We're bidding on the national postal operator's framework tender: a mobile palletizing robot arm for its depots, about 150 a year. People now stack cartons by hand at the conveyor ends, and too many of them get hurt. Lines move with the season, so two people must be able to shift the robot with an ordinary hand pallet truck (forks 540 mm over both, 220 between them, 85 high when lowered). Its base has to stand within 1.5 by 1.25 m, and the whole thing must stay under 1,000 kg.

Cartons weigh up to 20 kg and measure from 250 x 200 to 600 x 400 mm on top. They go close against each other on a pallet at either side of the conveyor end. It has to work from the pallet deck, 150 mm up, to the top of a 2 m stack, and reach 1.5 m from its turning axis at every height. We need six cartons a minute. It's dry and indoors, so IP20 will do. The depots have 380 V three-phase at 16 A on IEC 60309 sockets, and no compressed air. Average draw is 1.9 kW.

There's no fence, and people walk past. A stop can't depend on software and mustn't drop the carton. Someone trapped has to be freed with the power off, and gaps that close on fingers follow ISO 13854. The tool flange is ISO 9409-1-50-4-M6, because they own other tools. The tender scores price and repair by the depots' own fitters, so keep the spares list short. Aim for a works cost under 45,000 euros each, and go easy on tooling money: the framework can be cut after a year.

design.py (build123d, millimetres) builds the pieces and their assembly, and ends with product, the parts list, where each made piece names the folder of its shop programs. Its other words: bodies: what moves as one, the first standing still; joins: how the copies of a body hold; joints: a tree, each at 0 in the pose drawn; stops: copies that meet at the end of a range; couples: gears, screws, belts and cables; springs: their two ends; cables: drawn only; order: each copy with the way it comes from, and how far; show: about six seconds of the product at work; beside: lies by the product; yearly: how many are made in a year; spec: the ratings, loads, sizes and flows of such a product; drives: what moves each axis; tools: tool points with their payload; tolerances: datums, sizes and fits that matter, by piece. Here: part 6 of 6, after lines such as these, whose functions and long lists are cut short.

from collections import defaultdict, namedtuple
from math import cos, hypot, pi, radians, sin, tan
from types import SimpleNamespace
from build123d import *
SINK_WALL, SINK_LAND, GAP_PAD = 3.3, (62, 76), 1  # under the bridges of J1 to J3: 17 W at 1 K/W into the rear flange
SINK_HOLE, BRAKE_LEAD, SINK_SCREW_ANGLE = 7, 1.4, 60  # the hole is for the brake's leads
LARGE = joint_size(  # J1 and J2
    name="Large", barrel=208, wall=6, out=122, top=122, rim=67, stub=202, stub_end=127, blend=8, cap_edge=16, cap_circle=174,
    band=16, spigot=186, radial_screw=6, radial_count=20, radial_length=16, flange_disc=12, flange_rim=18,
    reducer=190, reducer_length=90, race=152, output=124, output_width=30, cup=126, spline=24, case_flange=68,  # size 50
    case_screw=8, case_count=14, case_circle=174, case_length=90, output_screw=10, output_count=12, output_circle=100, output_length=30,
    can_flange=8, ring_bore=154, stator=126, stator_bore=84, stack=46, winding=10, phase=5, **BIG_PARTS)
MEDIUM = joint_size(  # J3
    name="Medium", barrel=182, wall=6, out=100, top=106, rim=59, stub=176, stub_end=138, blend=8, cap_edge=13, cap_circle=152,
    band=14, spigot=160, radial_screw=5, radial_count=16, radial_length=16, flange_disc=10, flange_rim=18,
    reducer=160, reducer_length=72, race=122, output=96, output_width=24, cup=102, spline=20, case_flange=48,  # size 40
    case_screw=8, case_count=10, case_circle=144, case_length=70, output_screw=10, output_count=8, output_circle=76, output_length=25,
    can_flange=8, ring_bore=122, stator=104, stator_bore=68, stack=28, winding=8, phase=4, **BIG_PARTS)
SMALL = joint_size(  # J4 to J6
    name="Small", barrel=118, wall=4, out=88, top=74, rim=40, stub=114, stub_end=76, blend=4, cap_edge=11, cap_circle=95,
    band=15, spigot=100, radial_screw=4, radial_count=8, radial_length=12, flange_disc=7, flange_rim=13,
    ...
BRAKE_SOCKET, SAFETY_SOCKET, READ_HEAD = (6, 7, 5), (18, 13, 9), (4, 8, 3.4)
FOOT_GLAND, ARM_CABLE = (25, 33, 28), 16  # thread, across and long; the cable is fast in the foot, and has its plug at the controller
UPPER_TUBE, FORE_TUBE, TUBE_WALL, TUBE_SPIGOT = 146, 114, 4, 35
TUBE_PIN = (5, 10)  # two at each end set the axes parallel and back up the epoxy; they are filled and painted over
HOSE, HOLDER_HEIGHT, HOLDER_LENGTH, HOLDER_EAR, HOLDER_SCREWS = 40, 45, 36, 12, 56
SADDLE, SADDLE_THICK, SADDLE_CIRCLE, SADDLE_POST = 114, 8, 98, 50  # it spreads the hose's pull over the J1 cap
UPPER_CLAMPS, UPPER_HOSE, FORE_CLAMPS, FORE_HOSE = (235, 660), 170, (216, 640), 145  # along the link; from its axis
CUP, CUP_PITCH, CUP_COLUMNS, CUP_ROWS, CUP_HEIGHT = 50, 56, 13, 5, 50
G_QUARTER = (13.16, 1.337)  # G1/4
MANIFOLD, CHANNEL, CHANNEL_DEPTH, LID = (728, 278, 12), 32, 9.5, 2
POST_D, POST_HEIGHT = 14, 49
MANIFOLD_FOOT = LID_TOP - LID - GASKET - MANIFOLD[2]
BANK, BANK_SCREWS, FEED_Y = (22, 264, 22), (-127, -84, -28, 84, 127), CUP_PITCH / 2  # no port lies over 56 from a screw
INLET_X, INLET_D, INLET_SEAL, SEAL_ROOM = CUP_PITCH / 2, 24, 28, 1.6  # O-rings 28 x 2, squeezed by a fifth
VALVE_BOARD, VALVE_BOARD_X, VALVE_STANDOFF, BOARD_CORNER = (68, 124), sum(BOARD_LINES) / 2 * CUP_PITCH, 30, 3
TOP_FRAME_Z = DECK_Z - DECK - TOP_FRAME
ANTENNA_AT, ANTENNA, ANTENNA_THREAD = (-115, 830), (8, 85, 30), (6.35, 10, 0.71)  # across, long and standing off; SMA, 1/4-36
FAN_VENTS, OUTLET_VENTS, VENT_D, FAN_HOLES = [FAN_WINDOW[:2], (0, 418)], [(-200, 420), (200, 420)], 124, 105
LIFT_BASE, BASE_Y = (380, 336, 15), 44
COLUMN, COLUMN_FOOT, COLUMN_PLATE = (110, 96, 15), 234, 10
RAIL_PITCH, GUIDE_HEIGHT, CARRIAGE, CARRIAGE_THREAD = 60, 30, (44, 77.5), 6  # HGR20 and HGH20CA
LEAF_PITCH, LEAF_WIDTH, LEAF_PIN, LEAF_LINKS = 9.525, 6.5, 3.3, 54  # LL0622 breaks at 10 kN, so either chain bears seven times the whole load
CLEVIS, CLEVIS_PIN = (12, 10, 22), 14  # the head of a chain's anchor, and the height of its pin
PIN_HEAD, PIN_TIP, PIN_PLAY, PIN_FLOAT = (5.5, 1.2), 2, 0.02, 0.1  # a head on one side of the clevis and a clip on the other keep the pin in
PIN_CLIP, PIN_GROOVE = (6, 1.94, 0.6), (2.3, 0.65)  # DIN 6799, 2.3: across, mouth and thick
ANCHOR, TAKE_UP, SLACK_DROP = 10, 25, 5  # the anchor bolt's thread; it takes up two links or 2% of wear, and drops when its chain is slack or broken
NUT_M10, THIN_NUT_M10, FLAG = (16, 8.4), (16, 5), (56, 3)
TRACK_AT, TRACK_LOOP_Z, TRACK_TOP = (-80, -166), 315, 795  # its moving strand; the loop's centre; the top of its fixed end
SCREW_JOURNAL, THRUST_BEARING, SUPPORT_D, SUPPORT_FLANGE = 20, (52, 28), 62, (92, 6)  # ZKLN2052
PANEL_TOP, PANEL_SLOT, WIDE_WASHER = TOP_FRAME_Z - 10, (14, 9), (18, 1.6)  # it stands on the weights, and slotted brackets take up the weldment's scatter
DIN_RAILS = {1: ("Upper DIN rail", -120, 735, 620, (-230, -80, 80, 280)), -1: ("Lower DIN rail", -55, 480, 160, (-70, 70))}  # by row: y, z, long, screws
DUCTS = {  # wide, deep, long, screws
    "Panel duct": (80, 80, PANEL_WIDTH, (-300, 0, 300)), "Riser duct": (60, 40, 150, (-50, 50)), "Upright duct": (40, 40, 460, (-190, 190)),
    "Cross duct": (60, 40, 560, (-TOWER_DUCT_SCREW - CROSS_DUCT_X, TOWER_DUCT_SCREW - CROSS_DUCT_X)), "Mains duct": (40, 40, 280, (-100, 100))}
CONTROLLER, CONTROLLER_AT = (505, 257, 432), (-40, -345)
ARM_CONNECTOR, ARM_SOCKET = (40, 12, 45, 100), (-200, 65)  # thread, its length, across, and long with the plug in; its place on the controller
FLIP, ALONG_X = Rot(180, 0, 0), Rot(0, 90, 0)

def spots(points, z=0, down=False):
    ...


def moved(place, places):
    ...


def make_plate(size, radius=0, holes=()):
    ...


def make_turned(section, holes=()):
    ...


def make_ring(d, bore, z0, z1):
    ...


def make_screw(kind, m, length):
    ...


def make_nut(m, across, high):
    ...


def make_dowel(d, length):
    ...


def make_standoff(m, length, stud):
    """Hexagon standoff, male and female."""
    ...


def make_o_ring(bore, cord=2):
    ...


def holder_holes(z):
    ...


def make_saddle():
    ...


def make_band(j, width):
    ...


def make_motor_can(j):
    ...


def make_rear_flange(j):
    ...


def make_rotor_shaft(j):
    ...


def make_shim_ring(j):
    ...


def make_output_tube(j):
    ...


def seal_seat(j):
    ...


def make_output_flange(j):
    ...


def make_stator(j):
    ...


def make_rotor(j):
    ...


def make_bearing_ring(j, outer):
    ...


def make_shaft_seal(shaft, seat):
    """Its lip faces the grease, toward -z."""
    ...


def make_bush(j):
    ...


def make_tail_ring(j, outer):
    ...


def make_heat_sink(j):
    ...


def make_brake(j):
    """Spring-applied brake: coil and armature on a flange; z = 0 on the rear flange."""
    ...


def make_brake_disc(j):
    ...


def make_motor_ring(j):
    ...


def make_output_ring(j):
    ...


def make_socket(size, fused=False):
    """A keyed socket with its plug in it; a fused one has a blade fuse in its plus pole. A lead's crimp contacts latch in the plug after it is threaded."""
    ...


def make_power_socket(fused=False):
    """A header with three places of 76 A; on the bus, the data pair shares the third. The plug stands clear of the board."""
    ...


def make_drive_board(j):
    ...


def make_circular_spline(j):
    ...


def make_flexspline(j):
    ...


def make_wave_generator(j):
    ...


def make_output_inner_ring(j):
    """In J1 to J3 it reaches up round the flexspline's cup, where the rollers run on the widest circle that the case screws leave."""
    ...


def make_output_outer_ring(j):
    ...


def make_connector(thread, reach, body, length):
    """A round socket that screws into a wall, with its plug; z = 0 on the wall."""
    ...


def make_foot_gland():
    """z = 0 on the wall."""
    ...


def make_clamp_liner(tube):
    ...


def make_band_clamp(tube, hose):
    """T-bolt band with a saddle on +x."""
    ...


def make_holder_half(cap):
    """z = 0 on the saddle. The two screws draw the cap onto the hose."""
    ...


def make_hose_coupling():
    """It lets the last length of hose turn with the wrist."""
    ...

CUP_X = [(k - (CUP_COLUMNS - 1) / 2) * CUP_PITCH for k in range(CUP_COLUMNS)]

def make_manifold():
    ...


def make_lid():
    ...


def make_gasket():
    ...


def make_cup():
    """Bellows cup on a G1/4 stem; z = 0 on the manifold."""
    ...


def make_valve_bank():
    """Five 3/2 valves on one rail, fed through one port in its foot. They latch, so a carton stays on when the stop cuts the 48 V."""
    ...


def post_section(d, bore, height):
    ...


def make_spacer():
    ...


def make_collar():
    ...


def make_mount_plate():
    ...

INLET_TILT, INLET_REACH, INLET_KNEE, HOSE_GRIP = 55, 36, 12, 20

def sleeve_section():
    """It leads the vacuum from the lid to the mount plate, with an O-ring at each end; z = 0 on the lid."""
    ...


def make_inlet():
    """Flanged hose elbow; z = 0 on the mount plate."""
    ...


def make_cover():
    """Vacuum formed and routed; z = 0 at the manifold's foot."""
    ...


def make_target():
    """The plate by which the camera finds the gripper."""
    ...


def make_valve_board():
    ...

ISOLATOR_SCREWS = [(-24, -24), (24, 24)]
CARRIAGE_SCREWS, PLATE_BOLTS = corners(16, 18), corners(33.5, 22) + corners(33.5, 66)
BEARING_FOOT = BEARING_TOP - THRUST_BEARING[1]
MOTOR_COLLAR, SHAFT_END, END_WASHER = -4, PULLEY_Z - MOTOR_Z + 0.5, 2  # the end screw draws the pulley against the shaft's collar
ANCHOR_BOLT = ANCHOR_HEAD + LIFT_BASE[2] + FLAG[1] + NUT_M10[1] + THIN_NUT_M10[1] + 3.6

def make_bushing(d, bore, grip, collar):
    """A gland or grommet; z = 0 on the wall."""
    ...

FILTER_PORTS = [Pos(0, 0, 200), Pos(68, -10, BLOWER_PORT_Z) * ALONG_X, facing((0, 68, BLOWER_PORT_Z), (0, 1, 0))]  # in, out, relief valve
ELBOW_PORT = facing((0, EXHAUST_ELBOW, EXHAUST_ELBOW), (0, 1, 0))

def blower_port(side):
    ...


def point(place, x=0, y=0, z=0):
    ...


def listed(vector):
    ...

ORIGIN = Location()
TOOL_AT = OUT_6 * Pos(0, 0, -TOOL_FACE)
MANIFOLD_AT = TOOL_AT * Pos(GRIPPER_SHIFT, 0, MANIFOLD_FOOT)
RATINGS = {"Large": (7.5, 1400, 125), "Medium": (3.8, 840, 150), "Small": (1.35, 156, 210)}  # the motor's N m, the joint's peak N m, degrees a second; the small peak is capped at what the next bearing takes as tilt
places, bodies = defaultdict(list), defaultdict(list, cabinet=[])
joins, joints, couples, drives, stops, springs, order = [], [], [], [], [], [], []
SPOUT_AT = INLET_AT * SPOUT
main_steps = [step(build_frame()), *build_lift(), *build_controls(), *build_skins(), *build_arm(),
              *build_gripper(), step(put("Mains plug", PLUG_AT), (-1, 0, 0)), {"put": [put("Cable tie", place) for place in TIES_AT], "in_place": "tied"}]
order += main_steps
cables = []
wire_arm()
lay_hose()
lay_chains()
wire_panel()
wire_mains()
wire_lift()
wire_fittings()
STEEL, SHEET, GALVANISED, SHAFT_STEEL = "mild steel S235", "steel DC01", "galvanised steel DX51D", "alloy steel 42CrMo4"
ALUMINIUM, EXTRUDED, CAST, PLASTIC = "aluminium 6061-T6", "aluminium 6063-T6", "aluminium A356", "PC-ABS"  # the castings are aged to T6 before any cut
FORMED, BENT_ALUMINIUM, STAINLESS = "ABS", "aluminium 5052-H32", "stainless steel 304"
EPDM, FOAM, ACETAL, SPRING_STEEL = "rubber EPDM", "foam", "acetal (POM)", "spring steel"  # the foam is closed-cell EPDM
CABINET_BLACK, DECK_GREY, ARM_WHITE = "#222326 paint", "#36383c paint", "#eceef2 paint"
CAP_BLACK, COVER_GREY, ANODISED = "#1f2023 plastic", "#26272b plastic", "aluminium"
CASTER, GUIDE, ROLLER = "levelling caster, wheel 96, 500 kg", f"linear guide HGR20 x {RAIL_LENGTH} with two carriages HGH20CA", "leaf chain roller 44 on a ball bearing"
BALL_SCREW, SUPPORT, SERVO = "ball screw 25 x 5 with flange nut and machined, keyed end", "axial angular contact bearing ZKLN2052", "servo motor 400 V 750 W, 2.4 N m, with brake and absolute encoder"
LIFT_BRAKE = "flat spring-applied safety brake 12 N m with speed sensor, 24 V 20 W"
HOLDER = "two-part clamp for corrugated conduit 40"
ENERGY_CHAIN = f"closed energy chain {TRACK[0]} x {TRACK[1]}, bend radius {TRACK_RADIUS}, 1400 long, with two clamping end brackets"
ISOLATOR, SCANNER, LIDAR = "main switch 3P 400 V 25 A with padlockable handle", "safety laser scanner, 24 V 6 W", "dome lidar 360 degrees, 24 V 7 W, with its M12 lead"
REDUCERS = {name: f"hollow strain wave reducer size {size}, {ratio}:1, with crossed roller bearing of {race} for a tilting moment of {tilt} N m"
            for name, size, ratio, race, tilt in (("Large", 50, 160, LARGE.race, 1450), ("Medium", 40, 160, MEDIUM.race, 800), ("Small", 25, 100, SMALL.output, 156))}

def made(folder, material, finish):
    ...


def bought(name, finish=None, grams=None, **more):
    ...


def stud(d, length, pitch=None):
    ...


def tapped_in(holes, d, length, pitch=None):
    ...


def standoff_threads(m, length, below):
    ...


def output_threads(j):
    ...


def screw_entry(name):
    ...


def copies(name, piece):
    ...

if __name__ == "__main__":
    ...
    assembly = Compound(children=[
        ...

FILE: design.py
        *copies("Large rear flange", make_rear_flange(LARGE)),  # Large rear flange
        *copies("Large output flange", make_output_flange(LARGE)),  # Large output flange
        *copies("Large rotor shaft", make_rotor_shaft(LARGE)),  # Large rotor shaft
        *copies("Large output tube", make_output_tube(LARGE)),  # Large output tube
        *copies("Large stator", make_stator(LARGE)),  # Large stator
        *copies("Large rotor", make_rotor(LARGE)),  # Large rotor
        *copies("Large circular spline", make_circular_spline(LARGE)),  # Large circular spline
        *copies("Large flexspline", make_flexspline(LARGE)),  # Large flexspline
        *copies("Large wave generator", make_wave_generator(LARGE)),  # Large wave generator
        *copies("Large output bearing inner ring", make_output_inner_ring(LARGE)),  # Large output bearing inner ring
        *copies("Large output bearing outer ring", make_output_outer_ring(LARGE)),  # Large output bearing outer ring
        *copies("Large O-ring", make_o_ring(seal_seat(LARGE))),  # Large O-ring
        *copies("Medium seam band", make_band(MEDIUM, MEDIUM.band)),  # Medium seam band
        *copies("Medium motor can", make_motor_can(MEDIUM)),  # Medium motor can
        *copies("Medium rear flange", make_rear_flange(MEDIUM)),  # Medium rear flange
        *copies("Medium output flange", make_output_flange(MEDIUM)),  # Medium output flange
        *copies("Medium rotor shaft", make_rotor_shaft(MEDIUM)),  # Medium rotor shaft
        *copies("Medium output tube", make_output_tube(MEDIUM)),  # Medium output tube
        *copies("Medium stator", make_stator(MEDIUM)),  # Medium stator
        *copies("Medium rotor", make_rotor(MEDIUM)),  # Medium rotor
        *copies("Medium circular spline", make_circular_spline(MEDIUM)),  # Medium circular spline
        *copies("Medium flexspline", make_flexspline(MEDIUM)),  # Medium flexspline

        *copies("Medium wave generator", make_wave_generator(MEDIUM)),  # Medium wave generator
        *copies("Medium output bearing inner ring", make_output_inner_ring(MEDIUM)),  # Medium output bearing inner ring
        *copies("Medium output bearing outer ring", make_output_outer_ring(MEDIUM)),  # Medium output bearing outer ring
        *copies("Medium O-ring", make_o_ring(seal_seat(MEDIUM))),  # Medium O-ring
        *copies("Small seam band", make_band(SMALL, SMALL.band)),  # Small seam band
        *copies("Small motor can", make_motor_can(SMALL)),  # Small motor can
        *copies("Small rear flange", make_rear_flange(SMALL)),  # Small rear flange
        *copies("Small output flange", make_output_flange(SMALL)),  # Small output flange
        *copies("Small rotor shaft", make_rotor_shaft(SMALL)),  # Small rotor shaft
        *copies("Small output tube", make_output_tube(SMALL)),  # Small output tube
        *copies("Small stator", make_stator(SMALL)),  # Small stator
        *copies("Small rotor", make_rotor(SMALL)),  # Small rotor
        *copies("Small circular spline", make_circular_spline(SMALL)),  # Small circular spline
        *copies("Small flexspline", make_flexspline(SMALL)),  # Small flexspline
        *copies("Small wave generator", make_wave_generator(SMALL)),  # Small wave generator
        *copies("Small output bearing inner ring", make_output_inner_ring(SMALL)),  # Small output bearing inner ring
        *copies("Small output bearing outer ring", make_output_outer_ring(SMALL)),  # Small output bearing outer ring
        *copies("Small O-ring", make_o_ring(seal_seat(SMALL))),  # Small O-ring
        *copies("Large bearing outer ring", make_bearing_ring(LARGE, True)),  # Large bearing outer ring
        *copies("Large bearing inner ring", make_bearing_ring(LARGE, False)),  # Large bearing inner ring
        *copies("Large shim ring", make_shim_ring(LARGE)),  # Large shim ring
        *copies("Large shaft seal", make_shaft_seal(LARGE.journal, LARGE.seal)),  # Large shaft seal
        *copies("Inner shaft seal", make_shaft_seal(LARGE.tube - LARGE.tail_play, LARGE.inner_seal)),  # Inner shaft seal
        *copies("Tail bearing outer ring", make_tail_ring(LARGE, True)),  # Tail bearing outer ring
        *copies("Tail bearing inner ring", make_tail_ring(LARGE, False)),  # Tail bearing inner ring
        *copies("Large brake", make_brake(LARGE)),  # Large brake
        *copies("Large brake disc", make_brake_disc(LARGE)),  # Large brake disc
        *copies("Large motor encoder ring", make_motor_ring(LARGE)),  # Large motor encoder ring
        *copies("Large output encoder ring", make_output_ring(LARGE)),  # Large output encoder ring
        *copies("Large standoff", make_standoff(3, LARGE.standoff, 8)),  # Large standoff
        *copies("Heat sink", make_heat_sink(LARGE)),  # Heat sink
        *copies("Brake lead grommet", make_bushing(SINK_HOLE + 0.4, 4.6, SINK_WALL, 9)),  # Brake lead grommet
        *copies("Gap pad", make_ring(*SINK_LAND[::-1], 0, GAP_PAD)),  # Gap pad
        *copies("Large socket", make_power_socket()),  # Large socket
        *copies("Angled socket", make_power_socket()),  # Angled socket
        *copies("Wrist fuse socket", make_power_socket(True)),  # Wrist fuse socket
        *copies("Large drive board", make_drive_board(LARGE)),  # Large drive board
        *copies("Small bearing outer ring", make_bearing_ring(SMALL, True)),  # Small bearing outer ring
        *copies("Small bearing inner ring", make_bearing_ring(SMALL, False)),  # Small bearing inner ring
        *copies("Small shim ring", make_shim_ring(SMALL)),  # Small shim ring
        *copies("Small shaft seal", make_shaft_seal(SMALL.journal, SMALL.seal)),  # Small shaft seal
        *copies("Small tail bush", make_bush(SMALL)),  # Small tail bush
        *copies("Small brake", make_brake(SMALL)),  # Small brake
        *copies("Small brake disc", make_brake_disc(SMALL)),  # Small brake disc
        *copies("Small motor encoder ring", make_motor_ring(SMALL)),  # Small motor encoder ring
        *copies("Small output encoder ring", make_output_ring(SMALL)),  # Small output encoder ring
        *copies("Small standoff", make_standoff(3, SMALL.standoff, 8)),  # Small standoff
        *copies("Small socket", make_socket(SMALL.socket)),  # Small socket
        *copies("Tool fuse socket", make_socket(SMALL.socket, True)),  # Tool fuse socket
        *copies("Small drive board", make_drive_board(SMALL)),  # Small drive board
        *copies("Brake socket", make_socket(BRAKE_SOCKET)),  # Brake socket
        *copies("Safety socket", make_socket(SAFETY_SOCKET)),  # Safety socket
        *copies("Encoder read head", make_plate(READ_HEAD, 0.4)),  # Encoder read head
        *copies("Foot gland", make_foot_gland()),  # Foot gland
        *copies("Arm connector", make_connector(*ARM_CONNECTOR)),  # Arm connector
        *copies("Tool connector", make_connector(8, 8, 11, 22)),  # Tool connector
        *copies("Upper clamp liner", make_clamp_liner(UPPER_TUBE)),  # Upper clamp liner
        *copies("Upper band clamp", make_band_clamp(UPPER_TUBE, UPPER_HOSE)),  # Upper band clamp
        *copies("Forearm clamp liner", make_clamp_liner(FORE_TUBE)),  # Forearm clamp liner
        *copies("Forearm band clamp", make_band_clamp(FORE_TUBE, FORE_HOSE)),  # Forearm band clamp
        *copies("Hose holder", make_holder_half(False)),  # Hose holder
        *copies("Hose holder cap", make_holder_half(True)),  # Hose holder cap
        *copies("Hose saddle", make_saddle()),  # Hose saddle
        *copies("Hose coupling", make_hose_coupling()),  # Hose coupling
        *copies("Hose post", make_standoff(5, SADDLE_POST, 8)),  # Hose post
        *copies("Washer M4", make_ring(9, 4.3, 0, 0.8)),  # Washer M4
        *copies("Washer M5", make_ring(10, 5.3, 0, 1)),  # Washer M5
        *copies("Wide washer M6", make_ring(WIDE_WASHER[0], 6.4, 0, WIDE_WASHER[1])),  # Wide washer M6
        *copies("Lock nut M4", make_nut(4, 7, 5)),  # Lock nut M4
        *copies("Lock nut M3", make_nut(3, 5.5, 4)),  # Lock nut M3
        *copies("Nut M5", make_nut(5, 8, 4.7)),  # Nut M5
        *copies("Nut M10", make_nut(ANCHOR, *NUT_M10)),  # Nut M10
        *copies("Thin nut M10", make_nut(ANCHOR, *THIN_NUT_M10)),  # Thin nut M10
        *copies("Dowel 8x20", make_dowel(8, 20)),  # Dowel 8x20
        *copies("Dowel 10x24", make_dowel(10, 24)),  # Dowel 10x24
        *copies("Dowel 5x10", make_dowel(*TUBE_PIN)),  # Dowel 5x10
        *copies("Dowel 6x16", make_dowel(6, 16)),  # Dowel 6x16
        *copies("Tool spacer", make_spacer()),  # Tool spacer
        *copies("Tool collar", make_collar()),  # Tool collar
        *copies("Mount plate", make_mount_plate()),  # Mount plate
        *copies("Gripper post", make_turned(post_section(POST_D, 6.6, POST_HEIGHT))),  # Gripper post
        *copies("Manifold", make_manifold()),  # Manifold
        *copies("Manifold lid", make_lid()),  # Manifold lid
        *copies("Manifold gasket", make_gasket()),  # Manifold gasket
        *copies("Inlet sleeve", make_turned(sleeve_section())),  # Inlet sleeve
        *copies("Inlet O-ring", make_o_ring(INLET_SEAL)),  # Inlet O-ring
        *copies("Gripper cover", make_cover()),  # Gripper cover
        *copies("Calibration plate", make_target()),  # Calibration plate
        *copies("Valve board", make_valve_board()),  # Valve board
        *copies("Suction cup", make_cup()),  # Suction cup
        *copies("Valve bank", make_valve_bank()),  # Valve bank
        *copies("Valve board standoff", make_standoff(3, VALVE_STANDOFF, 8)),  # Valve board standoff
        *copies("Hose inlet", make_inlet()),  # Hose inlet
        *copies("Button screw M3x8", make_screw("Button", 3, 8)),  # Button screw M3x8
        *copies("Button screw M3x12", make_screw("Button", 3, 12)),  # Button screw M3x12
        *copies("Button screw M4x8", make_screw("Button", 4, 8)),  # Button screw M4x8
        *copies("Button screw M4x10", make_screw("Button", 4, 10)),  # Button screw M4x10
        *copies("Button screw M4x14", make_screw("Button", 4, 14)),  # Button screw M4x14
        *copies("Button screw M5x10", make_screw("Button", 5, 10)),  # Button screw M5x10
        *copies("Button screw M6x16", make_screw("Button", 6, 16)),  # Button screw M6x16
        *copies("Cap screw M3x8", make_screw("Cap", 3, 8)),  # Cap screw M3x8
        *copies("Cap screw M3x12", make_screw("Cap", 3, 12)),  # Cap screw M3x12
        *copies("Cap screw M3x16", make_screw("Cap", 3, 16)),  # Cap screw M3x16
        *copies("Cap screw M4x6", make_screw("Cap", 4, 6)),  # Cap screw M4x6
        *copies("Cap screw M4x10", make_screw("Cap", 4, 10)),  # Cap screw M4x10
        *copies("Cap screw M4x12", make_screw("Cap", 4, 12)),  # Cap screw M4x12
        *copies("Cap screw M4x16", make_screw("Cap", 4, 16)),  # Cap screw M4x16
        *copies("Cap screw M4x20", make_screw("Cap", 4, 20)),  # Cap screw M4x20
        *copies("Cap screw M4x35", make_screw("Cap", 4, 35)),  # Cap screw M4x35
        *copies("Cap screw M5x10", make_screw("Cap", 5, 10)),  # Cap screw M5x10
        *copies("Cap screw M5x16", make_screw("Cap", 5, 16)),  # Cap screw M5x16
        *copies("Cap screw M5x18", make_screw("Cap", 5, 18)),  # Cap screw M5x18
        *copies("Cap screw M5x25", make_screw("Cap", 5, 25)),  # Cap screw M5x25
        *copies("Cap screw M5x45", make_screw("Cap", 5, 45)),  # Cap screw M5x45
        *copies("Cap screw M5x65", make_screw("Cap", 5, 65)),  # Cap screw M5x65
        *copies("Cap screw M6x12", make_screw("Cap", 6, 12)),  # Cap screw M6x12
        *copies("Cap screw M6x16", make_screw("Cap", 6, 16)),  # Cap screw M6x16
        *copies("Cap screw M6x20", make_screw("Cap", 6, 20)),  # Cap screw M6x20
        *copies("Cap screw M6x25", make_screw("Cap", 6, 25)),  # Cap screw M6x25
        *copies("Cap screw M6x60", make_screw("Cap", 6, 60)),  # Cap screw M6x60
        *copies("Cap screw M8x16", make_screw("Cap", 8, 16)),  # Cap screw M8x16
        *copies("Cap screw M8x70", make_screw("Cap", 8, 70)),  # Cap screw M8x70
        *copies("Cap screw M8x90", make_screw("Cap", 8, 90)),  # Cap screw M8x90
        *copies("Cap screw M10x25", make_screw("Cap", 10, 25)),  # Cap screw M10x25
        *copies("Cap screw M10x30", make_screw("Cap", 10, 30)),  # Cap screw M10x30
        *copies("Cap screw M12x30", make_screw("Cap", 12, 30)),  # Cap screw M12x30
        *copies("Cap screw M12x35", make_screw("Cap", 12, 35)),  # Cap screw M12x35
        *copies("Countersunk screw M3x30", make_screw("Countersunk", 3, 30)),  # Countersunk screw M3x30
        *copies("Countersunk screw M4x10", make_screw("Countersunk", 4, 10)),  # Countersunk screw M4x10
        *copies("Countersunk screw M4x12", make_screw("Countersunk", 4, 12)),  # Countersunk screw M4x12
        *copies("Countersunk screw M5x12", make_screw("Countersunk", 5, 12)),  # Countersunk screw M5x12
        *copies("Countersunk screw M5x16", make_screw("Countersunk", 5, 16)),  # Countersunk screw M5x16
        *copies("Countersunk screw M6x12", make_screw("Countersunk", 6, 12)),  # Countersunk screw M6x12
        *copies("Countersunk screw M6x16", make_screw("Countersunk", 6, 16)),  # Countersunk screw M6x16
        *copies("Countersunk screw M6x20", make_screw("Countersunk", 6, 20)),  # Countersunk screw M6x20
        *copies("Countersunk screw M6x35", make_screw("Countersunk", 6, 35)),  # Countersunk screw M6x35
        *copies("Countersunk screw M6x65", make_screw("Countersunk", 6, 65)),  # Countersunk screw M6x65
        *copies("Countersunk screw M8x20", make_screw("Countersunk", 8, 20)),  # Countersunk screw M8x20
        *copies("Countersunk screw M8x25", make_screw("Countersunk", 8, 25)),  # Countersunk screw M8x25
        *copies("Countersunk screw M8x30", make_screw("Countersunk", 8, 30)),  # Countersunk screw M8x30
        *copies("Countersunk screw M8x40", make_screw("Countersunk", 8, 40)),  # Countersunk screw M8x40
        *copies("Set screw M10x25", make_screw("Set", 10, 25)),  # Set screw M10x25
    ])

product = {
    "name": "Palletizing robot with lift and suction gripper",
    "yearly": 150,
    "pieces": {
        "Rear beam": made("rear_beam", STEEL, CABINET_BLACK),
        "Front member": made("front_member", STEEL, CABINET_BLACK),
        "Side member": made("side_member", STEEL, CABINET_BLACK),
        "Post": made("post", STEEL, CABINET_BLACK),
        "Sill": made("sill", STEEL, CABINET_BLACK),
        "Docking bar": made("docking_bar", STEEL, CABINET_BLACK),
        "Beam cap": made("beam_cap", STEEL, CABINET_BLACK),
        "Member cap": made("member_cap", STEEL, CABINET_BLACK),
        "Docking cap": made("docking_cap", STEEL, CABINET_BLACK),
        "Door ledge": made("door_ledge", STEEL, CABINET_BLACK),
        "Docking backing": made("docking_backing", STEEL, CABINET_BLACK),
        "Caster plate": made("caster_plate", STEEL, CABINET_BLACK),
        "Fork batten": made("fork_batten", STEEL, CABINET_BLACK),
        "Floor plate": made("floor_plate", STEEL, CABINET_BLACK),
        "Top frame": made("top_frame", STEEL, CABINET_BLACK),
        "Rear counterweight": made("rear_counterweight", STEEL, CABINET_BLACK),
        "Front counterweight": made("front_counterweight", STEEL, CABINET_BLACK),
        "Deck frame": made("deck_frame", STEEL, DECK_GREY),
        "Rear deck plate": made("rear_deck_plate", STEEL, DECK_GREY),
        "Front deck plate": made("front_deck_plate", STEEL, DECK_GREY),
        "Adapter disc": made("adapter_disc", STEEL, CABINET_BLACK),
        "Lift base": made("lift_base", STEEL, CABINET_BLACK),
        "Upright": made("upright", STEEL, CABINET_BLACK),
        "Tie bar": made("tie_bar", STEEL, CABINET_BLACK),
        "Rear skin": made("rear_skin", SHEET, CABINET_BLACK),
        "Front skin": made("front_skin", SHEET, CABINET_BLACK),
        "Upper tray": made("upper_tray", SHEET, CABINET_BLACK),
        "Fan panel": made("fan_panel", SHEET, CABINET_BLACK),
        "Lower tray": made("lower_tray", SHEET, CABINET_BLACK),
        "Left door": made("left_door", SHEET, CABINET_BLACK),
        "Door grip": bought("snap-in recessed grip 100 x 36", "black plastic", 20, material="PA6"),
        "Right apron": made("right_apron", SHEET, CABINET_BLACK),
        "Left apron": made("left_apron", SHEET, CABINET_BLACK),
        "Right door": made("right_door", SHEET, CABINET_BLACK),
        "Scanner bracket": made("scanner_bracket", SHEET, CABINET_BLACK),
        "Electrical plate": made("electrical_plate", GALVANISED, "zinc steel"),
        "Panel bracket": made("panel_bracket", GALVANISED, "zinc steel"),
        "Edge guard": bought("self-clamping edge protection profile for sheet of 4, 230 long", "black rubber", 12, material="rubber EPDM"),
        **{name: bought(f"DIN rail TH 35 x 7.5, {long} long", "zinc steel", round(long / 3)) for name, _, _, long, _ in DIN_RAILS.values()},
        "End stop": bought("snap-on end stop for DIN rail", "grey plastic", 6, material="PA6"),
        **{name + part: bought(f"slotted wiring duct {wide} x {deep} with lid, {long} long", "grey plastic", round(long * girth * 0.002), material="PVC")
           for name, (wide, deep, long, _) in DUCTS.items() for part, girth in (("", wide + deep), (" lid", wide))},
        "Cable clip": bought("self-adhesive cable clip 6", "white plastic", 1, material="PA6"),
        "Caster top": bought(CASTER, "blackened steel", 700),
        "Caster fork": bought(CASTER, "#d9d8cf paint", 1100),
        "Levelling pad": bought(CASTER, "black rubber", 250),
        "Caster wheel": bought(CASTER, "black plastic", 300),
        "Middle stage": made("middle_stage", EXTRUDED, ANODISED),
        "Energy chain guide": made("energy_chain_guide", ACETAL, "black plastic"),
        "Energy chain": bought(ENERGY_CHAIN, "black plastic", 1500, material="PA6-GF30"),
        "Energy chain end": bought(ENERGY_CHAIN, "black plastic", 90, material="PA6-GF30"),
        "Energy chain post": bought(f"hexagon standoff M5 x {TOP_FRAME_Z - TRACK_TOP}", "stainless steel", 35, threads=standoff_threads(5, TOP_FRAME_Z - TRACK_TOP, 8)),
        "Hose elbow": bought("elbow with two locking sockets for corrugated hose 40", "black plastic", 80, material="PA6"),
        "Safety edge": bought("safety switching edge 22 x 40 on a self-adhesive foot, joined to a ring, 24 V", "black rubber", 520, material="rubber EPDM"),
        "Well floor": made("well_floor", SHEET, DECK_GREY),
        "Stage cap": made("stage_cap", BENT_ALUMINIUM, ANODISED),
        "Chain shroud": made("chain_shroud", BENT_ALUMINIUM, ANODISED),
        "Guide shim": made("guide_shim", STAINLESS, "stainless steel"),
        "Carriage plate": made("carriage_plate", ALUMINIUM, ANODISED),
        "Inner column": made("inner_column", EXTRUDED, ANODISED),
        "Stage plate": made("stage_plate", STEEL, "zinc steel"),
        "Column plate": made("column_plate", STEEL, "zinc steel"),
        "Motor plate": made("motor_plate", STEEL, "zinc steel"),
        "Motor post": made("motor_post", ALUMINIUM, ANODISED),
        "Profile rail": bought(GUIDE, "steel", 1360),
        "Rail carriage": bought(GUIDE, "steel", 300, threads=tapped_in(spots(CARRIAGE_SCREWS, GUIDE_HEIGHT), 5, CARRIAGE_THREAD)),
        "Ball screw": bought(BALL_SCREW, "steel", 2100,
                             threads=[{"male": True, "d": SCREW_JOURNAL, "pitch": 1, "from": [0, 0, BEARING_FOOT + 1], "to": [0, 0, BEARING_FOOT - 8]}]),
        "Ball nut": bought(BALL_SCREW, "steel", 450),
        "Screw support": made("screw_support", STEEL, "blackened steel"),
        "Circlip": bought("circlip for a bore, DIN 472 52 x 2", "blackened steel", 8),
        "Thrust bearing outer ring": bought(SUPPORT, "steel", 200),
        "Thrust bearing inner ring": bought(SUPPORT, "steel", 110),
        "Screw brake hub": bought(LIFT_BRAKE, "steel", 130),
        "Screw brake": bought(LIFT_BRAKE, "blackened steel", 750),
        "Brake ring": made("brake_ring", ALUMINIUM, ANODISED),
        "Lock nut M20": bought("self-locking slotted nut M20 x 1", "blackened steel", 20, threads=tapped_in([ORIGIN], SCREW_JOURNAL, 6, 1)),
        "Screw pulley": bought("timing pulley HTD 5M, 48 teeth, bore 20 with keyway", "steel", 800),
        "End washer": bought("shaft end washer 26 x 6.4 x 2", "zinc steel", 8),
        "Pulley key": bought("parallel key DIN 6885 A 6 x 6 x 20", "steel", 5),
        "Motor pulley": bought("flanged timing pulley HTD 5M, 24 teeth, bore 19 with keyway", "steel", 190),
        "Lift belt": bought("timing belt HTD 525-5M-20", "black rubber", 40, material="rubber"),
        "Lift motor": bought(SERVO, "black paint", 2700),
        "Lift motor shaft": bought(SERVO, "steel", 350, threads=tapped_in([Pos(0, 0, SHAFT_END) * FLIP], 6, 16)),
        "Stage buffer": bought("rubber buffer 25 x 35 with stud M6", "black rubber", 30, threads=[stud(6, 8)]),
        "Column buffer": bought("rubber buffer 16 x 4 with stud M4", "black rubber", 5, threads=[stud(4, 8)]),
        "Chain anchor": bought("leaf chain anchor M8", "blackened steel", 25, threads=[stud(8, COLUMN_PLATE)]),
        "Anchor bolt": bought("adjustable leaf chain anchor M10 x 70", "blackened steel", 60, threads=[stud(ANCHOR, ANCHOR_BOLT)]),
        "Anchor flag": made("anchor_flag", STEEL, "zinc steel"),
        "Slack spring": made("slack_spring", SPRING_STEEL, "steel"),
        "Slack switch": bought("inductive safety switch M12 x 1, range 2, PL d, 24 V", "stainless steel", 25, threads=[stud(12, LIFT_BASE[2] - 1, 1)]),
        "Leaf chain": bought("leaf chain LL0622, 119 links, breaking load 10 kN", "blackened steel", 140),
        "Chain pin": bought(f"hardened end pin {LEAF_PIN} x {CLEVIS[0] + PIN_TIP} with head and groove, for leaf chain LL0622", "steel", 1),
        "Chain pin clip": bought(f"DIN6799 {PIN_GROOVE[0]}"),
        "Roller hub": bought(ROLLER, "steel", 30, threads=tapped_in([FLIP], 8, 14)),
        "Chain roller": bought(ROLLER, "steel", 110),
        "End switch": bought("inductive proximity switch M12 x 1, 24 V", "stainless steel", 25, threads=[stud(12, 9, 1)]),
        "Terminal block": bought("terminal block 5 x 6 mm2 with earth, 400 V 32 A", "grey plastic", 200),
        "Circuit breaker": bought("circuit breaker 3P C16, 400 V 16 A", "white plastic", 380),
        "Contactor": bought("safety contactor 4P 18 A with mirror contact, coil 24 V", "dark grey plastic", 550),
        "Safety controller": bought("safety controller PL e, two channels, 24 V 10 W", "yellow plastic", 600),
        "Network switch": bought("Ethernet switch, 8 ports, 24 V 6 W", "dark grey paint", 600),
        "Lift drive": bought("servo drive 400 V 750 W with chopper, two brake outputs and safe torque off, 24 V logic", "dark grey plastic", 1500),
        "Blower starter": bought("motor starter 3P 400 V 4 A with overload relay, coil 24 V", "light grey plastic", 450),
        "Control supply": bought("power supply 400 V to 24 V 10 A, 240 W", "aluminium", 1000),
        "Lift resistor": bought("braking resistor 200 ohm 200 W with thermal switch", "aluminium", 650),
        "Braking resistor": bought("braking resistor 1.2 ohm 500 W, 2500 W for 5 s, with thermal switch", "aluminium", 1200),
        "Arm supply": bought("power supply 400 V to 48 V 62 A, 3000 W, with built-in fan", "aluminium", 4000),
        "Arm breaker": bought("DC circuit breaker B63, 72 V", "white plastic", 130),
        "Stop breaker": bought("DC circuit breaker C2, 72 V", "white plastic", 120),
        "Brake release unit": bought("brake release unit with battery 24 V 1.2 Ah and charger, seven pulsed outputs of 2 A", "dark grey plastic", 1500),
        "Vision computer": bought("fanless vision computer, 24 V 120 W", "black paint", 4500),
        "Arm controller": bought("motion controller for six axes with shunt chopper, 48 V and 24 V", "light grey paint", 14000,
                                 threads=tapped_in(spots([ARM_SOCKET], CONTROLLER[2]), ARM_CONNECTOR[0], ARM_CONNECTOR[1] + 3, 1.5)),
        "Blower": bought("side-channel vacuum blower 400 V 1.3 kW, 145 m3/h, 0.2 bar", "aluminium", 18000,
                         threads=tapped_in([blower_port(-1), blower_port(1)], 41.9, 25, 2.309)),
        "Exhaust elbow": bought("union elbow G1 1/4", "zinc steel", 450, threads=[stud(41.9, 18, 2.309), *tapped_in([ELBOW_PORT], 41.9, 22, 2.309)]),
        "Silencer": bought("exhaust silencer G1 1/4", "black paint", 450, threads=[stud(41.9, 18, 2.309)]),
        "Hose connector": bought("push-in connector G1 1/4 for corrugated hose 40", "black plastic", 35, threads=[stud(41.9, 18, 2.309)]),
        "Vacuum filter": bought("inline vacuum filter, 150 m3/h", "black paint", 1800,
                                threads=tapped_in([Pos(38, 0, 200)], G_QUARTER[0], 12, G_QUARTER[1]) + tapped_in(FILTER_PORTS, 41.9, 25, 2.309)),
        "Relief valve": bought("spring-loaded vacuum relief valve G1 1/4 with inlet filter, set to 0.18 bar, 100 m3/h", "aluminium", 400, threads=[stud(41.9, 18, 2.309)]),
        "Vacuum sensor": bought("vacuum sensor G1/4, 24 V", "stainless steel", 60, threads=[stud(G_QUARTER[0], 10, G_QUARTER[1])]),
        "Fan": bought("fan 120 x 25, 24 V 4 W", "black plastic", 160,
                      threads=tapped_in(spots([(s * FAN_HOLES / 2, s * FAN_HOLES / 2) for s in (-1, 1)]), 4, 12)),
        "Isolator": bought(ISOLATOR, "dark grey plastic", 180, threads=tapped_in(spots(ISOLATOR_SCREWS), 4, 10)),
        "Isolator plate": bought(ISOLATOR, "#e0c53c plastic", 25),
        "Isolator knob": bought(ISOLATOR, "#a8231b plastic", 25),
        "Cable entry": bought("snap-in cable entry with strain relief, 4 cables", "black plastic", 20, material="PA6"),
        "Reset button": bought("push button 22 mm, 24 V", "stainless steel", 35, threads=[stud(22, 14, 1.5)]),
        "Lamp button": bought("illuminated push button 22 mm, 24 V", "#ff6a2b plastic", 30, threads=[stud(22, 14, 1.5)]),
        "Stop button": bought("emergency stop button 22 mm, two NC contacts, with plug", "#c0281e plastic", 50, threads=[stud(22, 14, 1.5)]),
        "Service socket": bought("USB service socket 22 mm with cap", "white plastic", 25, threads=[stud(22, 14, 1.5)]),
        "Release key": bought("key selector 22 mm, off and seven positions, 24 V, with plug", "stainless steel", 70, threads=[stud(22, 14, 1.5)]),
        "Release button": bought("hold-to-run push button 22 mm, two NO contacts, 24 V, with plug", "black plastic", 35, threads=[stud(22, 14, 1.5)]),
        "Mains gland": bought("cable gland M20 x 1.5 with strain relief", "grey plastic", 12, threads=[stud(20, 12, 1.5)]),
        "Gland nut": bought("lock nut M20 x 1.5 for a gland", "grey plastic", 2, threads=tapped_in([FLIP], 20, 6, 1.5)),
        "Panel nut": bought("ring nut M22 x 1.5", "black plastic", 3, threads=tapped_in([FLIP], 22, 5, 1.5)),
        "Antenna": bought("folding Wi-Fi whip aerial on an SMA bulkhead jack", "black plastic", 12, threads=[stud(*ANTENNA_THREAD)]),
        "Antenna nut": bought("lock nut 1/4-36 for an SMA jack", "brass", 0.4, threads=tapped_in([FLIP], ANTENNA_THREAD[0], 2, ANTENNA_THREAD[2])),
        "Cable tie": bought("cable tie 100 x 4", "black plastic", 0.4, material="PA6"),
        "Mains plug": bought("mains plug IEC 60309, 5 poles, 400 V 16 A", "#d8465a plastic", 170),
        "Scanner": bought(SCANNER, "#d9c93a paint", 450),
        "Scanner head": bought(SCANNER, "black plastic", 150),
        "Junction box": bought("junction box 66 x 58, 24 V", "black plastic", 90),
        "Lidar": bought(LIDAR, "aluminium", 220),
        "Lidar dome": bought(LIDAR, "#20343c plastic", 45),
        "Lidar plug": bought(LIDAR, "black plastic", 6),
        "Earth washer": bought("serrated lock washer DIN 6798 A 5.3", "zinc steel", 0.25),
        "Earth stud": bought("STUD M5x12"),
        "Clinch nut": bought("CLINCH M4"),
        "Earth lug": bought("ring lug M5 for the earth wire, 4 mm2", "brass", 3),
        "Door grommet": bought("grommet 12 x 6", "black rubber", 2, material="rubber"),
        "Deck grommet": bought("grommet 12 x 5", "black rubber", 2, material="rubber"),
        "Lead grommet": bought("split grommet 16 x 4", "black rubber", 2, material="rubber"),
        "Hose grommet": bought("hose grommet 47 x 40", "black rubber", 25, material="rubber"),
        "Cable grommet": bought("grommet 20 x 16", "black rubber", 4, material="rubber"),
        "Foot": made("foot", ALUMINIUM, ARM_WHITE),
        "Base housing": made("base_housing", CAST, ARM_WHITE),
        "Shoulder housing": made("shoulder_housing", CAST, ARM_WHITE),
        "Elbow housing": made("elbow_housing", CAST, ARM_WHITE),
        "Wrist housing": made("wrist_housing", CAST, ARM_WHITE),
        "Tool housing": made("tool_housing", CAST, ARM_WHITE),
        "Elbow": made("elbow", CAST, ARM_WHITE),
        "Base cap": made("base_cap", PLASTIC, CAP_BLACK),
        "Shoulder cap": made("shoulder_cap", PLASTIC, CAP_BLACK),
        "Elbow cap": made("elbow_cap", PLASTIC, CAP_BLACK),
        "Wrist cap": made("wrist_cap", PLASTIC, CAP_BLACK),
        "Upper arm tube": made("upper_arm_tube", ALUMINIUM, ARM_WHITE),
        "Forearm tube": made("forearm_tube", ALUMINIUM, ARM_WHITE),
        "Shoulder flange": made("shoulder_flange", ALUMINIUM, ARM_WHITE),
        "Elbow flange": made("elbow_flange", ALUMINIUM, ARM_WHITE),
        "Wrist flange": made("wrist_flange", ALUMINIUM, ARM_WHITE),
        "Wrist ring": made("wrist_ring", ALUMINIUM, ANODISED),
        "Tool flange": made("tool_flange", ALUMINIUM, ANODISED),
        "Wide seam band": made("wide_seam_band", EPDM, "black rubber"),
        "Large seam band": made("large_seam_band", EPDM, "black rubber"),
        "Large motor can": made("large_motor_can", ALUMINIUM, ANODISED),
        "Large rear flange": made("large_rear_flange", ALUMINIUM, ANODISED),
        "Large output flange": made("large_output_flange", ALUMINIUM, ANODISED),
        "Large rotor shaft": made("large_rotor_shaft", SHAFT_STEEL, "steel"),
        "Large output tube": made("large_output_tube", SHAFT_STEEL, "blackened steel"),
        "Large stator": bought(f"frameless servo motor {LARGE.stator} mm, 48 V 2 kW, {RATINGS['Large'][0]} N m", "copper", 2100),
        "Large rotor": bought(f"frameless servo motor {LARGE.stator} mm, 48 V 2 kW, {RATINGS['Large'][0]} N m", "blackened steel", 820),

        "Large circular spline": bought(REDUCERS["Large"], "steel", 1600),
        "Large flexspline": bought(REDUCERS["Large"], "steel", 430),
        "Large wave generator": bought(REDUCERS["Large"], "steel", 920),
        "Large output bearing inner ring": bought(REDUCERS["Large"], "steel", 2500, threads=output_threads(LARGE)),
        "Large output bearing outer ring": bought(REDUCERS["Large"], "steel", 3200),
        "Large O-ring": bought(f"ORING {seal_seat(LARGE):g}x2"),
        "Medium seam band": made("medium_seam_band", EPDM, "black rubber"),
        "Medium motor can": made("medium_motor_can", ALUMINIUM, ANODISED),
        "Medium rear flange": made("medium_rear_flange", ALUMINIUM, ANODISED),
        "Medium output flange": made("medium_output_flange", ALUMINIUM, ANODISED),
        "Medium rotor shaft": made("medium_rotor_shaft", SHAFT_STEEL, "steel"),
        "Medium output tube": made("medium_output_tube", SHAFT_STEEL, "blackened steel"),
        "Medium stator": bought(f"frameless servo motor {MEDIUM.stator} mm, 48 V 1.2 kW, {RATINGS['Medium'][0]} N m", "copper", 950),
        "Medium rotor": bought(f"frameless servo motor {MEDIUM.stator} mm, 48 V 1.2 kW, {RATINGS['Medium'][0]} N m", "blackened steel", 330),
        "Medium circular spline": bought(REDUCERS["Medium"], "steel", 900),
        "Medium flexspline": bought(REDUCERS["Medium"], "steel", 240),
        "Medium wave generator": bought(REDUCERS["Medium"], "steel", 500),
        "Medium output bearing inner ring": bought(REDUCERS["Medium"], "steel", 1200, threads=output_threads(MEDIUM)),
        "Medium output bearing outer ring": bought(REDUCERS["Medium"], "steel", 1600),
        "Medium O-ring": bought(f"ORING {seal_seat(MEDIUM):g}x2"),
        "Small seam band": made("small_seam_band", EPDM, "black rubber"),
        "Small motor can": made("small_motor_can", ALUMINIUM, ANODISED),
        "Small rear flange": made("small_rear_flange", ALUMINIUM, ANODISED),
        "Small output flange": made("small_output_flange", ALUMINIUM, ANODISED),
        "Small rotor shaft": made("small_rotor_shaft", SHAFT_STEEL, "steel"),
        "Small output tube": made("small_output_tube", SHAFT_STEEL, "blackened steel"),
        "Small stator": bought(f"frameless servo motor {SMALL.stator} mm, 48 V 0.4 kW, {RATINGS['Small'][0]} N m", "copper", 330),
        "Small rotor": bought(f"frameless servo motor {SMALL.stator} mm, 48 V 0.4 kW, {RATINGS['Small'][0]} N m", "blackened steel", 110),
        "Small circular spline": bought(REDUCERS["Small"], "steel", 280),
        "Small flexspline": bought(REDUCERS["Small"], "steel", 70),
        "Small wave generator": bought(REDUCERS["Small"], "steel", 150),
        "Small output bearing inner ring": bought(REDUCERS["Small"], "steel", 220, threads=output_threads(SMALL)),
        "Small output bearing outer ring": bought(REDUCERS["Small"], "steel", 380),
        "Small O-ring": bought(f"ORING {seal_seat(SMALL):g}x2"),
        "Large bearing outer ring": bought("ball bearing 6809", "steel", 24),
        "Large shim ring": bought(f"ground shim ring for a bearing of {LARGE.bearing}", "steel", 3),
        "Large bearing inner ring": bought("ball bearing 6809", "steel", 16),
        "Tail bearing inner ring": bought("sealed ball bearing 6706-2RS", "steel", 3),
        "Tail bearing outer ring": bought("sealed ball bearing 6706-2RS", "steel", 4),
        "Large shaft seal": bought(f"shaft seal {LARGE.journal} x {LARGE.seal} x 4", "black rubber", 8, material="rubber NBR"),
        "Inner shaft seal": bought(f"shaft seal {LARGE.tube} x {LARGE.inner_seal} x 4", "black rubber", 3, material="rubber FKM"),
        "Large brake": bought("spring-applied brake 10 N m, 24 V 12 W", "blackened steel", 620),
        "Large brake disc": bought("spring-applied brake 10 N m, 24 V 12 W", "steel", 90),
        "Large motor encoder ring": bought(f"magnetic encoder ring, bore {LARGE.shaft_end}, 17 bit", "dark grey plastic", 30),
        "Large output encoder ring": bought(f"absolute magnetic encoder ring, bore {LARGE.tube}, 20 bit", "dark grey plastic", 12),
        "Gap pad": bought("insulating two-part thermal gap filler, formed in place, 3.5 W/mK", "grey rubber", 4, material="silicone"),
        "Heat sink": made("heat_sink", ALUMINIUM, ANODISED),
        "Brake lead grommet": bought("grommet 7 x 4.5", "black rubber", 0.3, material="rubber"),
        "Large standoff": bought(f"hexagon standoff M3 x {LARGE.standoff}", "brass", 4, threads=standoff_threads(3, LARGE.standoff, 8)),
        "Wrist fuse socket": bought("keyed power and data header, pitch 10.16, with crimp plug and blade fuse 20 A, 58 V", "green plastic", 38),
        "Large socket": bought("keyed power and data header, pitch 10.16, with straight crimp plug for 10 mm2, 76 A", "green plastic", 35),
        "Angled socket": bought("keyed power and data header, pitch 10.16, with angled crimp plug for 10 mm2, 76 A", "green plastic", 35),
        "Large drive board": made("large_drive_board", "FR4", "green plastic"),
        "Small bearing outer ring": bought("BEARING 6805", "steel", 12),
        "Small shim ring": bought(f"ground shim ring for a bearing of {SMALL.bearing}", "steel", 2),
        "Small bearing inner ring": bought("BEARING 6805", "steel", 9),
        "Small shaft seal": bought(f"shaft seal {SMALL.journal} x {SMALL.seal} x 4", "black rubber", 3, material="rubber NBR"),
        "Small tail bush": bought(f"plain bush {SMALL.tube} x {SMALL.tail} x {SMALL.tail_length}", "bronze", 4, material="sintered bronze"),
        "Small brake": bought("spring-applied brake 1.5 N m, 24 V 6 W", "blackened steel", 170),
        "Small brake disc": bought("spring-applied brake 1.5 N m, 24 V 6 W", "steel", 25),
        "Small motor encoder ring": bought(f"magnetic encoder ring, bore {SMALL.shaft_end}, 17 bit", "dark grey plastic", 9),
        "Small output encoder ring": bought(f"absolute magnetic encoder ring, bore {SMALL.tube}, 20 bit", "dark grey plastic", 3),
        "Small standoff": bought(f"hexagon standoff M3 x {SMALL.standoff}", "brass", 4, threads=standoff_threads(3, SMALL.standoff, 8)),
        "Tool fuse socket": bought("keyed board socket with crimp plug and blade fuse 3 A, 58 V", "green plastic", 3),
        "Small socket": bought("keyed board socket with crimp plug, 20 A", "green plastic", 2),
        "Small drive board": made("small_drive_board", "FR4", "green plastic"),
        "Brake socket": bought("keyed board socket with plug, 2 poles, 2 A", "white plastic", 1),
        "Safety socket": bought("keyed feed-through board socket with two latching plugs, 8 poles, 100 V 3 A", "yellow plastic", 3),
        "Encoder read head": bought("magnetic encoder read head with Wiegand-wire turn counter, 3.3 V", "black plastic", 1),
        "Foot gland": bought("cable gland M25 x 1.5 with strain relief", "stainless steel", 45, threads=[stud(FOOT_GLAND[0], 7, 1.5)]),
        "Arm connector": bought("keyed hybrid connector M40 with plug, 2 x 70 A on 10 mm2, data and 8 control poles", "stainless steel", 420,
                                threads=[stud(*ARM_CONNECTOR[:2], 1.5)]),
        "Tool connector": bought("keyed connector M8, 4 poles, 60 V 4 A, with plug", "stainless steel", 10, threads=[stud(8, 8, 1)]),
        "Upper clamp liner": bought(f"T-bolt band clamp {UPPER_TUBE} with saddle and rubber liner", "black rubber", 30, material="rubber"),
        "Upper band clamp": bought(f"T-bolt band clamp {UPPER_TUBE} with saddle and rubber liner", "stainless steel", 220,
                                   threads=tapped_in(moved(ALONG_X, holder_holes(UPPER_HOSE - HOLDER_HEIGHT)), 5, 12)),
        "Forearm clamp liner": bought(f"T-bolt band clamp {FORE_TUBE} with saddle and rubber liner", "black rubber", 30, material="rubber"),
        "Forearm band clamp": bought(f"T-bolt band clamp {FORE_TUBE} with saddle and rubber liner", "stainless steel", 220,
                                     threads=tapped_in(moved(ALONG_X, holder_holes(FORE_HOSE - HOLDER_HEIGHT)), 5, 12)),
        "Hose holder": bought(HOLDER, "black plastic", 55, material="PA6"),
        "Hose holder cap": bought(HOLDER, "black plastic", 25, material="PA6"),
        "Hose coupling": bought("swivel coupling for corrugated hose 40", "aluminium", 60),
        "Hose saddle": made("hose_saddle", ALUMINIUM, "#1f2023 paint"),
        "Hose post": bought("hexagon standoff M5 x 50", "stainless steel", 16, threads=standoff_threads(5, SADDLE_POST, 8)),
        "Washer M4": bought("ISO7089 M4"),
        "Washer M5": bought("ISO7089 M5"),
        "Wide washer M6": bought("large washer ISO 7093, 6.4 x 18 x 1.6", "zinc steel", 3),
        "Lock nut M3": bought("ISO10511 M3"),
        "Lock nut M4": bought("ISO10511 M4"),
        "Nut M5": bought("ISO4032 M5"),
        "Nut M10": bought("ISO4032 M10"),
        "Thin nut M10": bought("ISO4035 M10"),
        "Dowel 5x10": bought("ISO2338 5x10"),
        "Dowel 10x24": bought("ISO2338 10x24"),
        "Dowel 8x20": bought("ISO2338 8x20"),
        "Dowel 6x16": bought("ISO2338 6x16"),
        "Tool collar": made("tool_collar", ALUMINIUM, ANODISED),
        "Tool spacer": made("tool_spacer", ALUMINIUM, ANODISED),
        "Mount plate": made("mount_plate", ALUMINIUM, ANODISED),
        "Gripper post": made("gripper_post", ALUMINIUM, ANODISED),
        "Manifold": made("manifold", ALUMINIUM, "black paint"),
        "Manifold lid": made("manifold_lid", ALUMINIUM, ANODISED),
        "Manifold gasket": made("manifold_gasket", FOAM, "black rubber"),
        "Inlet sleeve": made("inlet_sleeve", ALUMINIUM, ANODISED),
        "Inlet O-ring": bought("ORING 28x2"),
        "Gripper cover": made("gripper_cover", FORMED, COVER_GREY),
        "Calibration plate": made("calibration_plate", ALUMINIUM, "#d8dadc paint"),
        "Valve board": made("valve_board", "FR4", "green plastic"),
        "Suction cup": bought("bellows suction cup 50 mm on a G1/4 stem with sealing ring", "#8e1f2b rubber", 20, material="silicone",
                              threads=[{"male": True, "d": G_QUARTER[0], "pitch": G_QUARTER[1], "from": [0, 0, 0], "to": [0, 0, 10]}]),
        "Valve bank": bought("bank of five latching 3/2 vacuum solenoid valves on a glass-filled rail, with bus node and port seals, 24 V 3 W", "black plastic", 150,
                             material="PA6-GF30"),
        "Valve board standoff": bought("hexagon standoff M3 x 30", "brass", 5, threads=standoff_threads(3, VALVE_STANDOFF, 8)),
        "Hose inlet": bought("flanged elbow with gasket and locking clip for corrugated hose 40", "black plastic", 90),
        **{name: screw_entry(name) for name in places if " screw M" in name},
    },
    "bodies": dict(bodies),
    "joins": joins,
    "joints": joints,
    "stops": stops,
    "springs": springs,
    "couples": couples,
    "drives": drives,
    "tools": [{"on": "Manifold-1", "at": listed(point(TOOL_AT, z=MANIFOLD_FOOT - CUP_HEIGHT)), "payload_kg": 20}],
    "cables": cables,
    "order": order,
    "beside": ["Mains plug-1"],
    "tolerances": {"together": [["Adapter disc", "Inner column"], ["Tool collar", "Mount plate"]]},
    "show": [
        {"move": {"J2": 22, "J3": 8, "J4": 30, "lift": 150}, "seconds": 1.2},
        {"move": {"lift": 440, "J1": 55, "J2": 40, "J3": 20, "J4": 60, "J5": 15, "J6": 45}, "seconds": 1.6},
        {"move": {"lift": 120, "J1": 96, "J2": 15, "J3": 15, "J4": 30, "J5": 0, "J6": 90}, "seconds": 1.6},
        {"move": {"lift": 150, "J1": 20, "J2": 25, "J3": 5, "J4": 30, "J6": 20}, "seconds": 1.4},
        {"move": {"lift": 0, "J1": 0, "J2": 0, "J3": 0, "J4": 0, "J6": 0}, "seconds": 1.2}],
    "spec": {
        "grams": 855000, "volts": 380, "watts": 1900, "ip": 20,
        "flows": [{"of": "air", "bar": 0.2, "in": listed(point(MANIFOLD_AT, CUP_X[0], FEED_Y, MANIFOLD[2] - CHANNEL_DEPTH / 2)),
                   "out": listed(point(SPOUT_AT, z=INLET_REACH / 2)), "bore": 8}]},  # the 0.2 bar are of vacuum
}
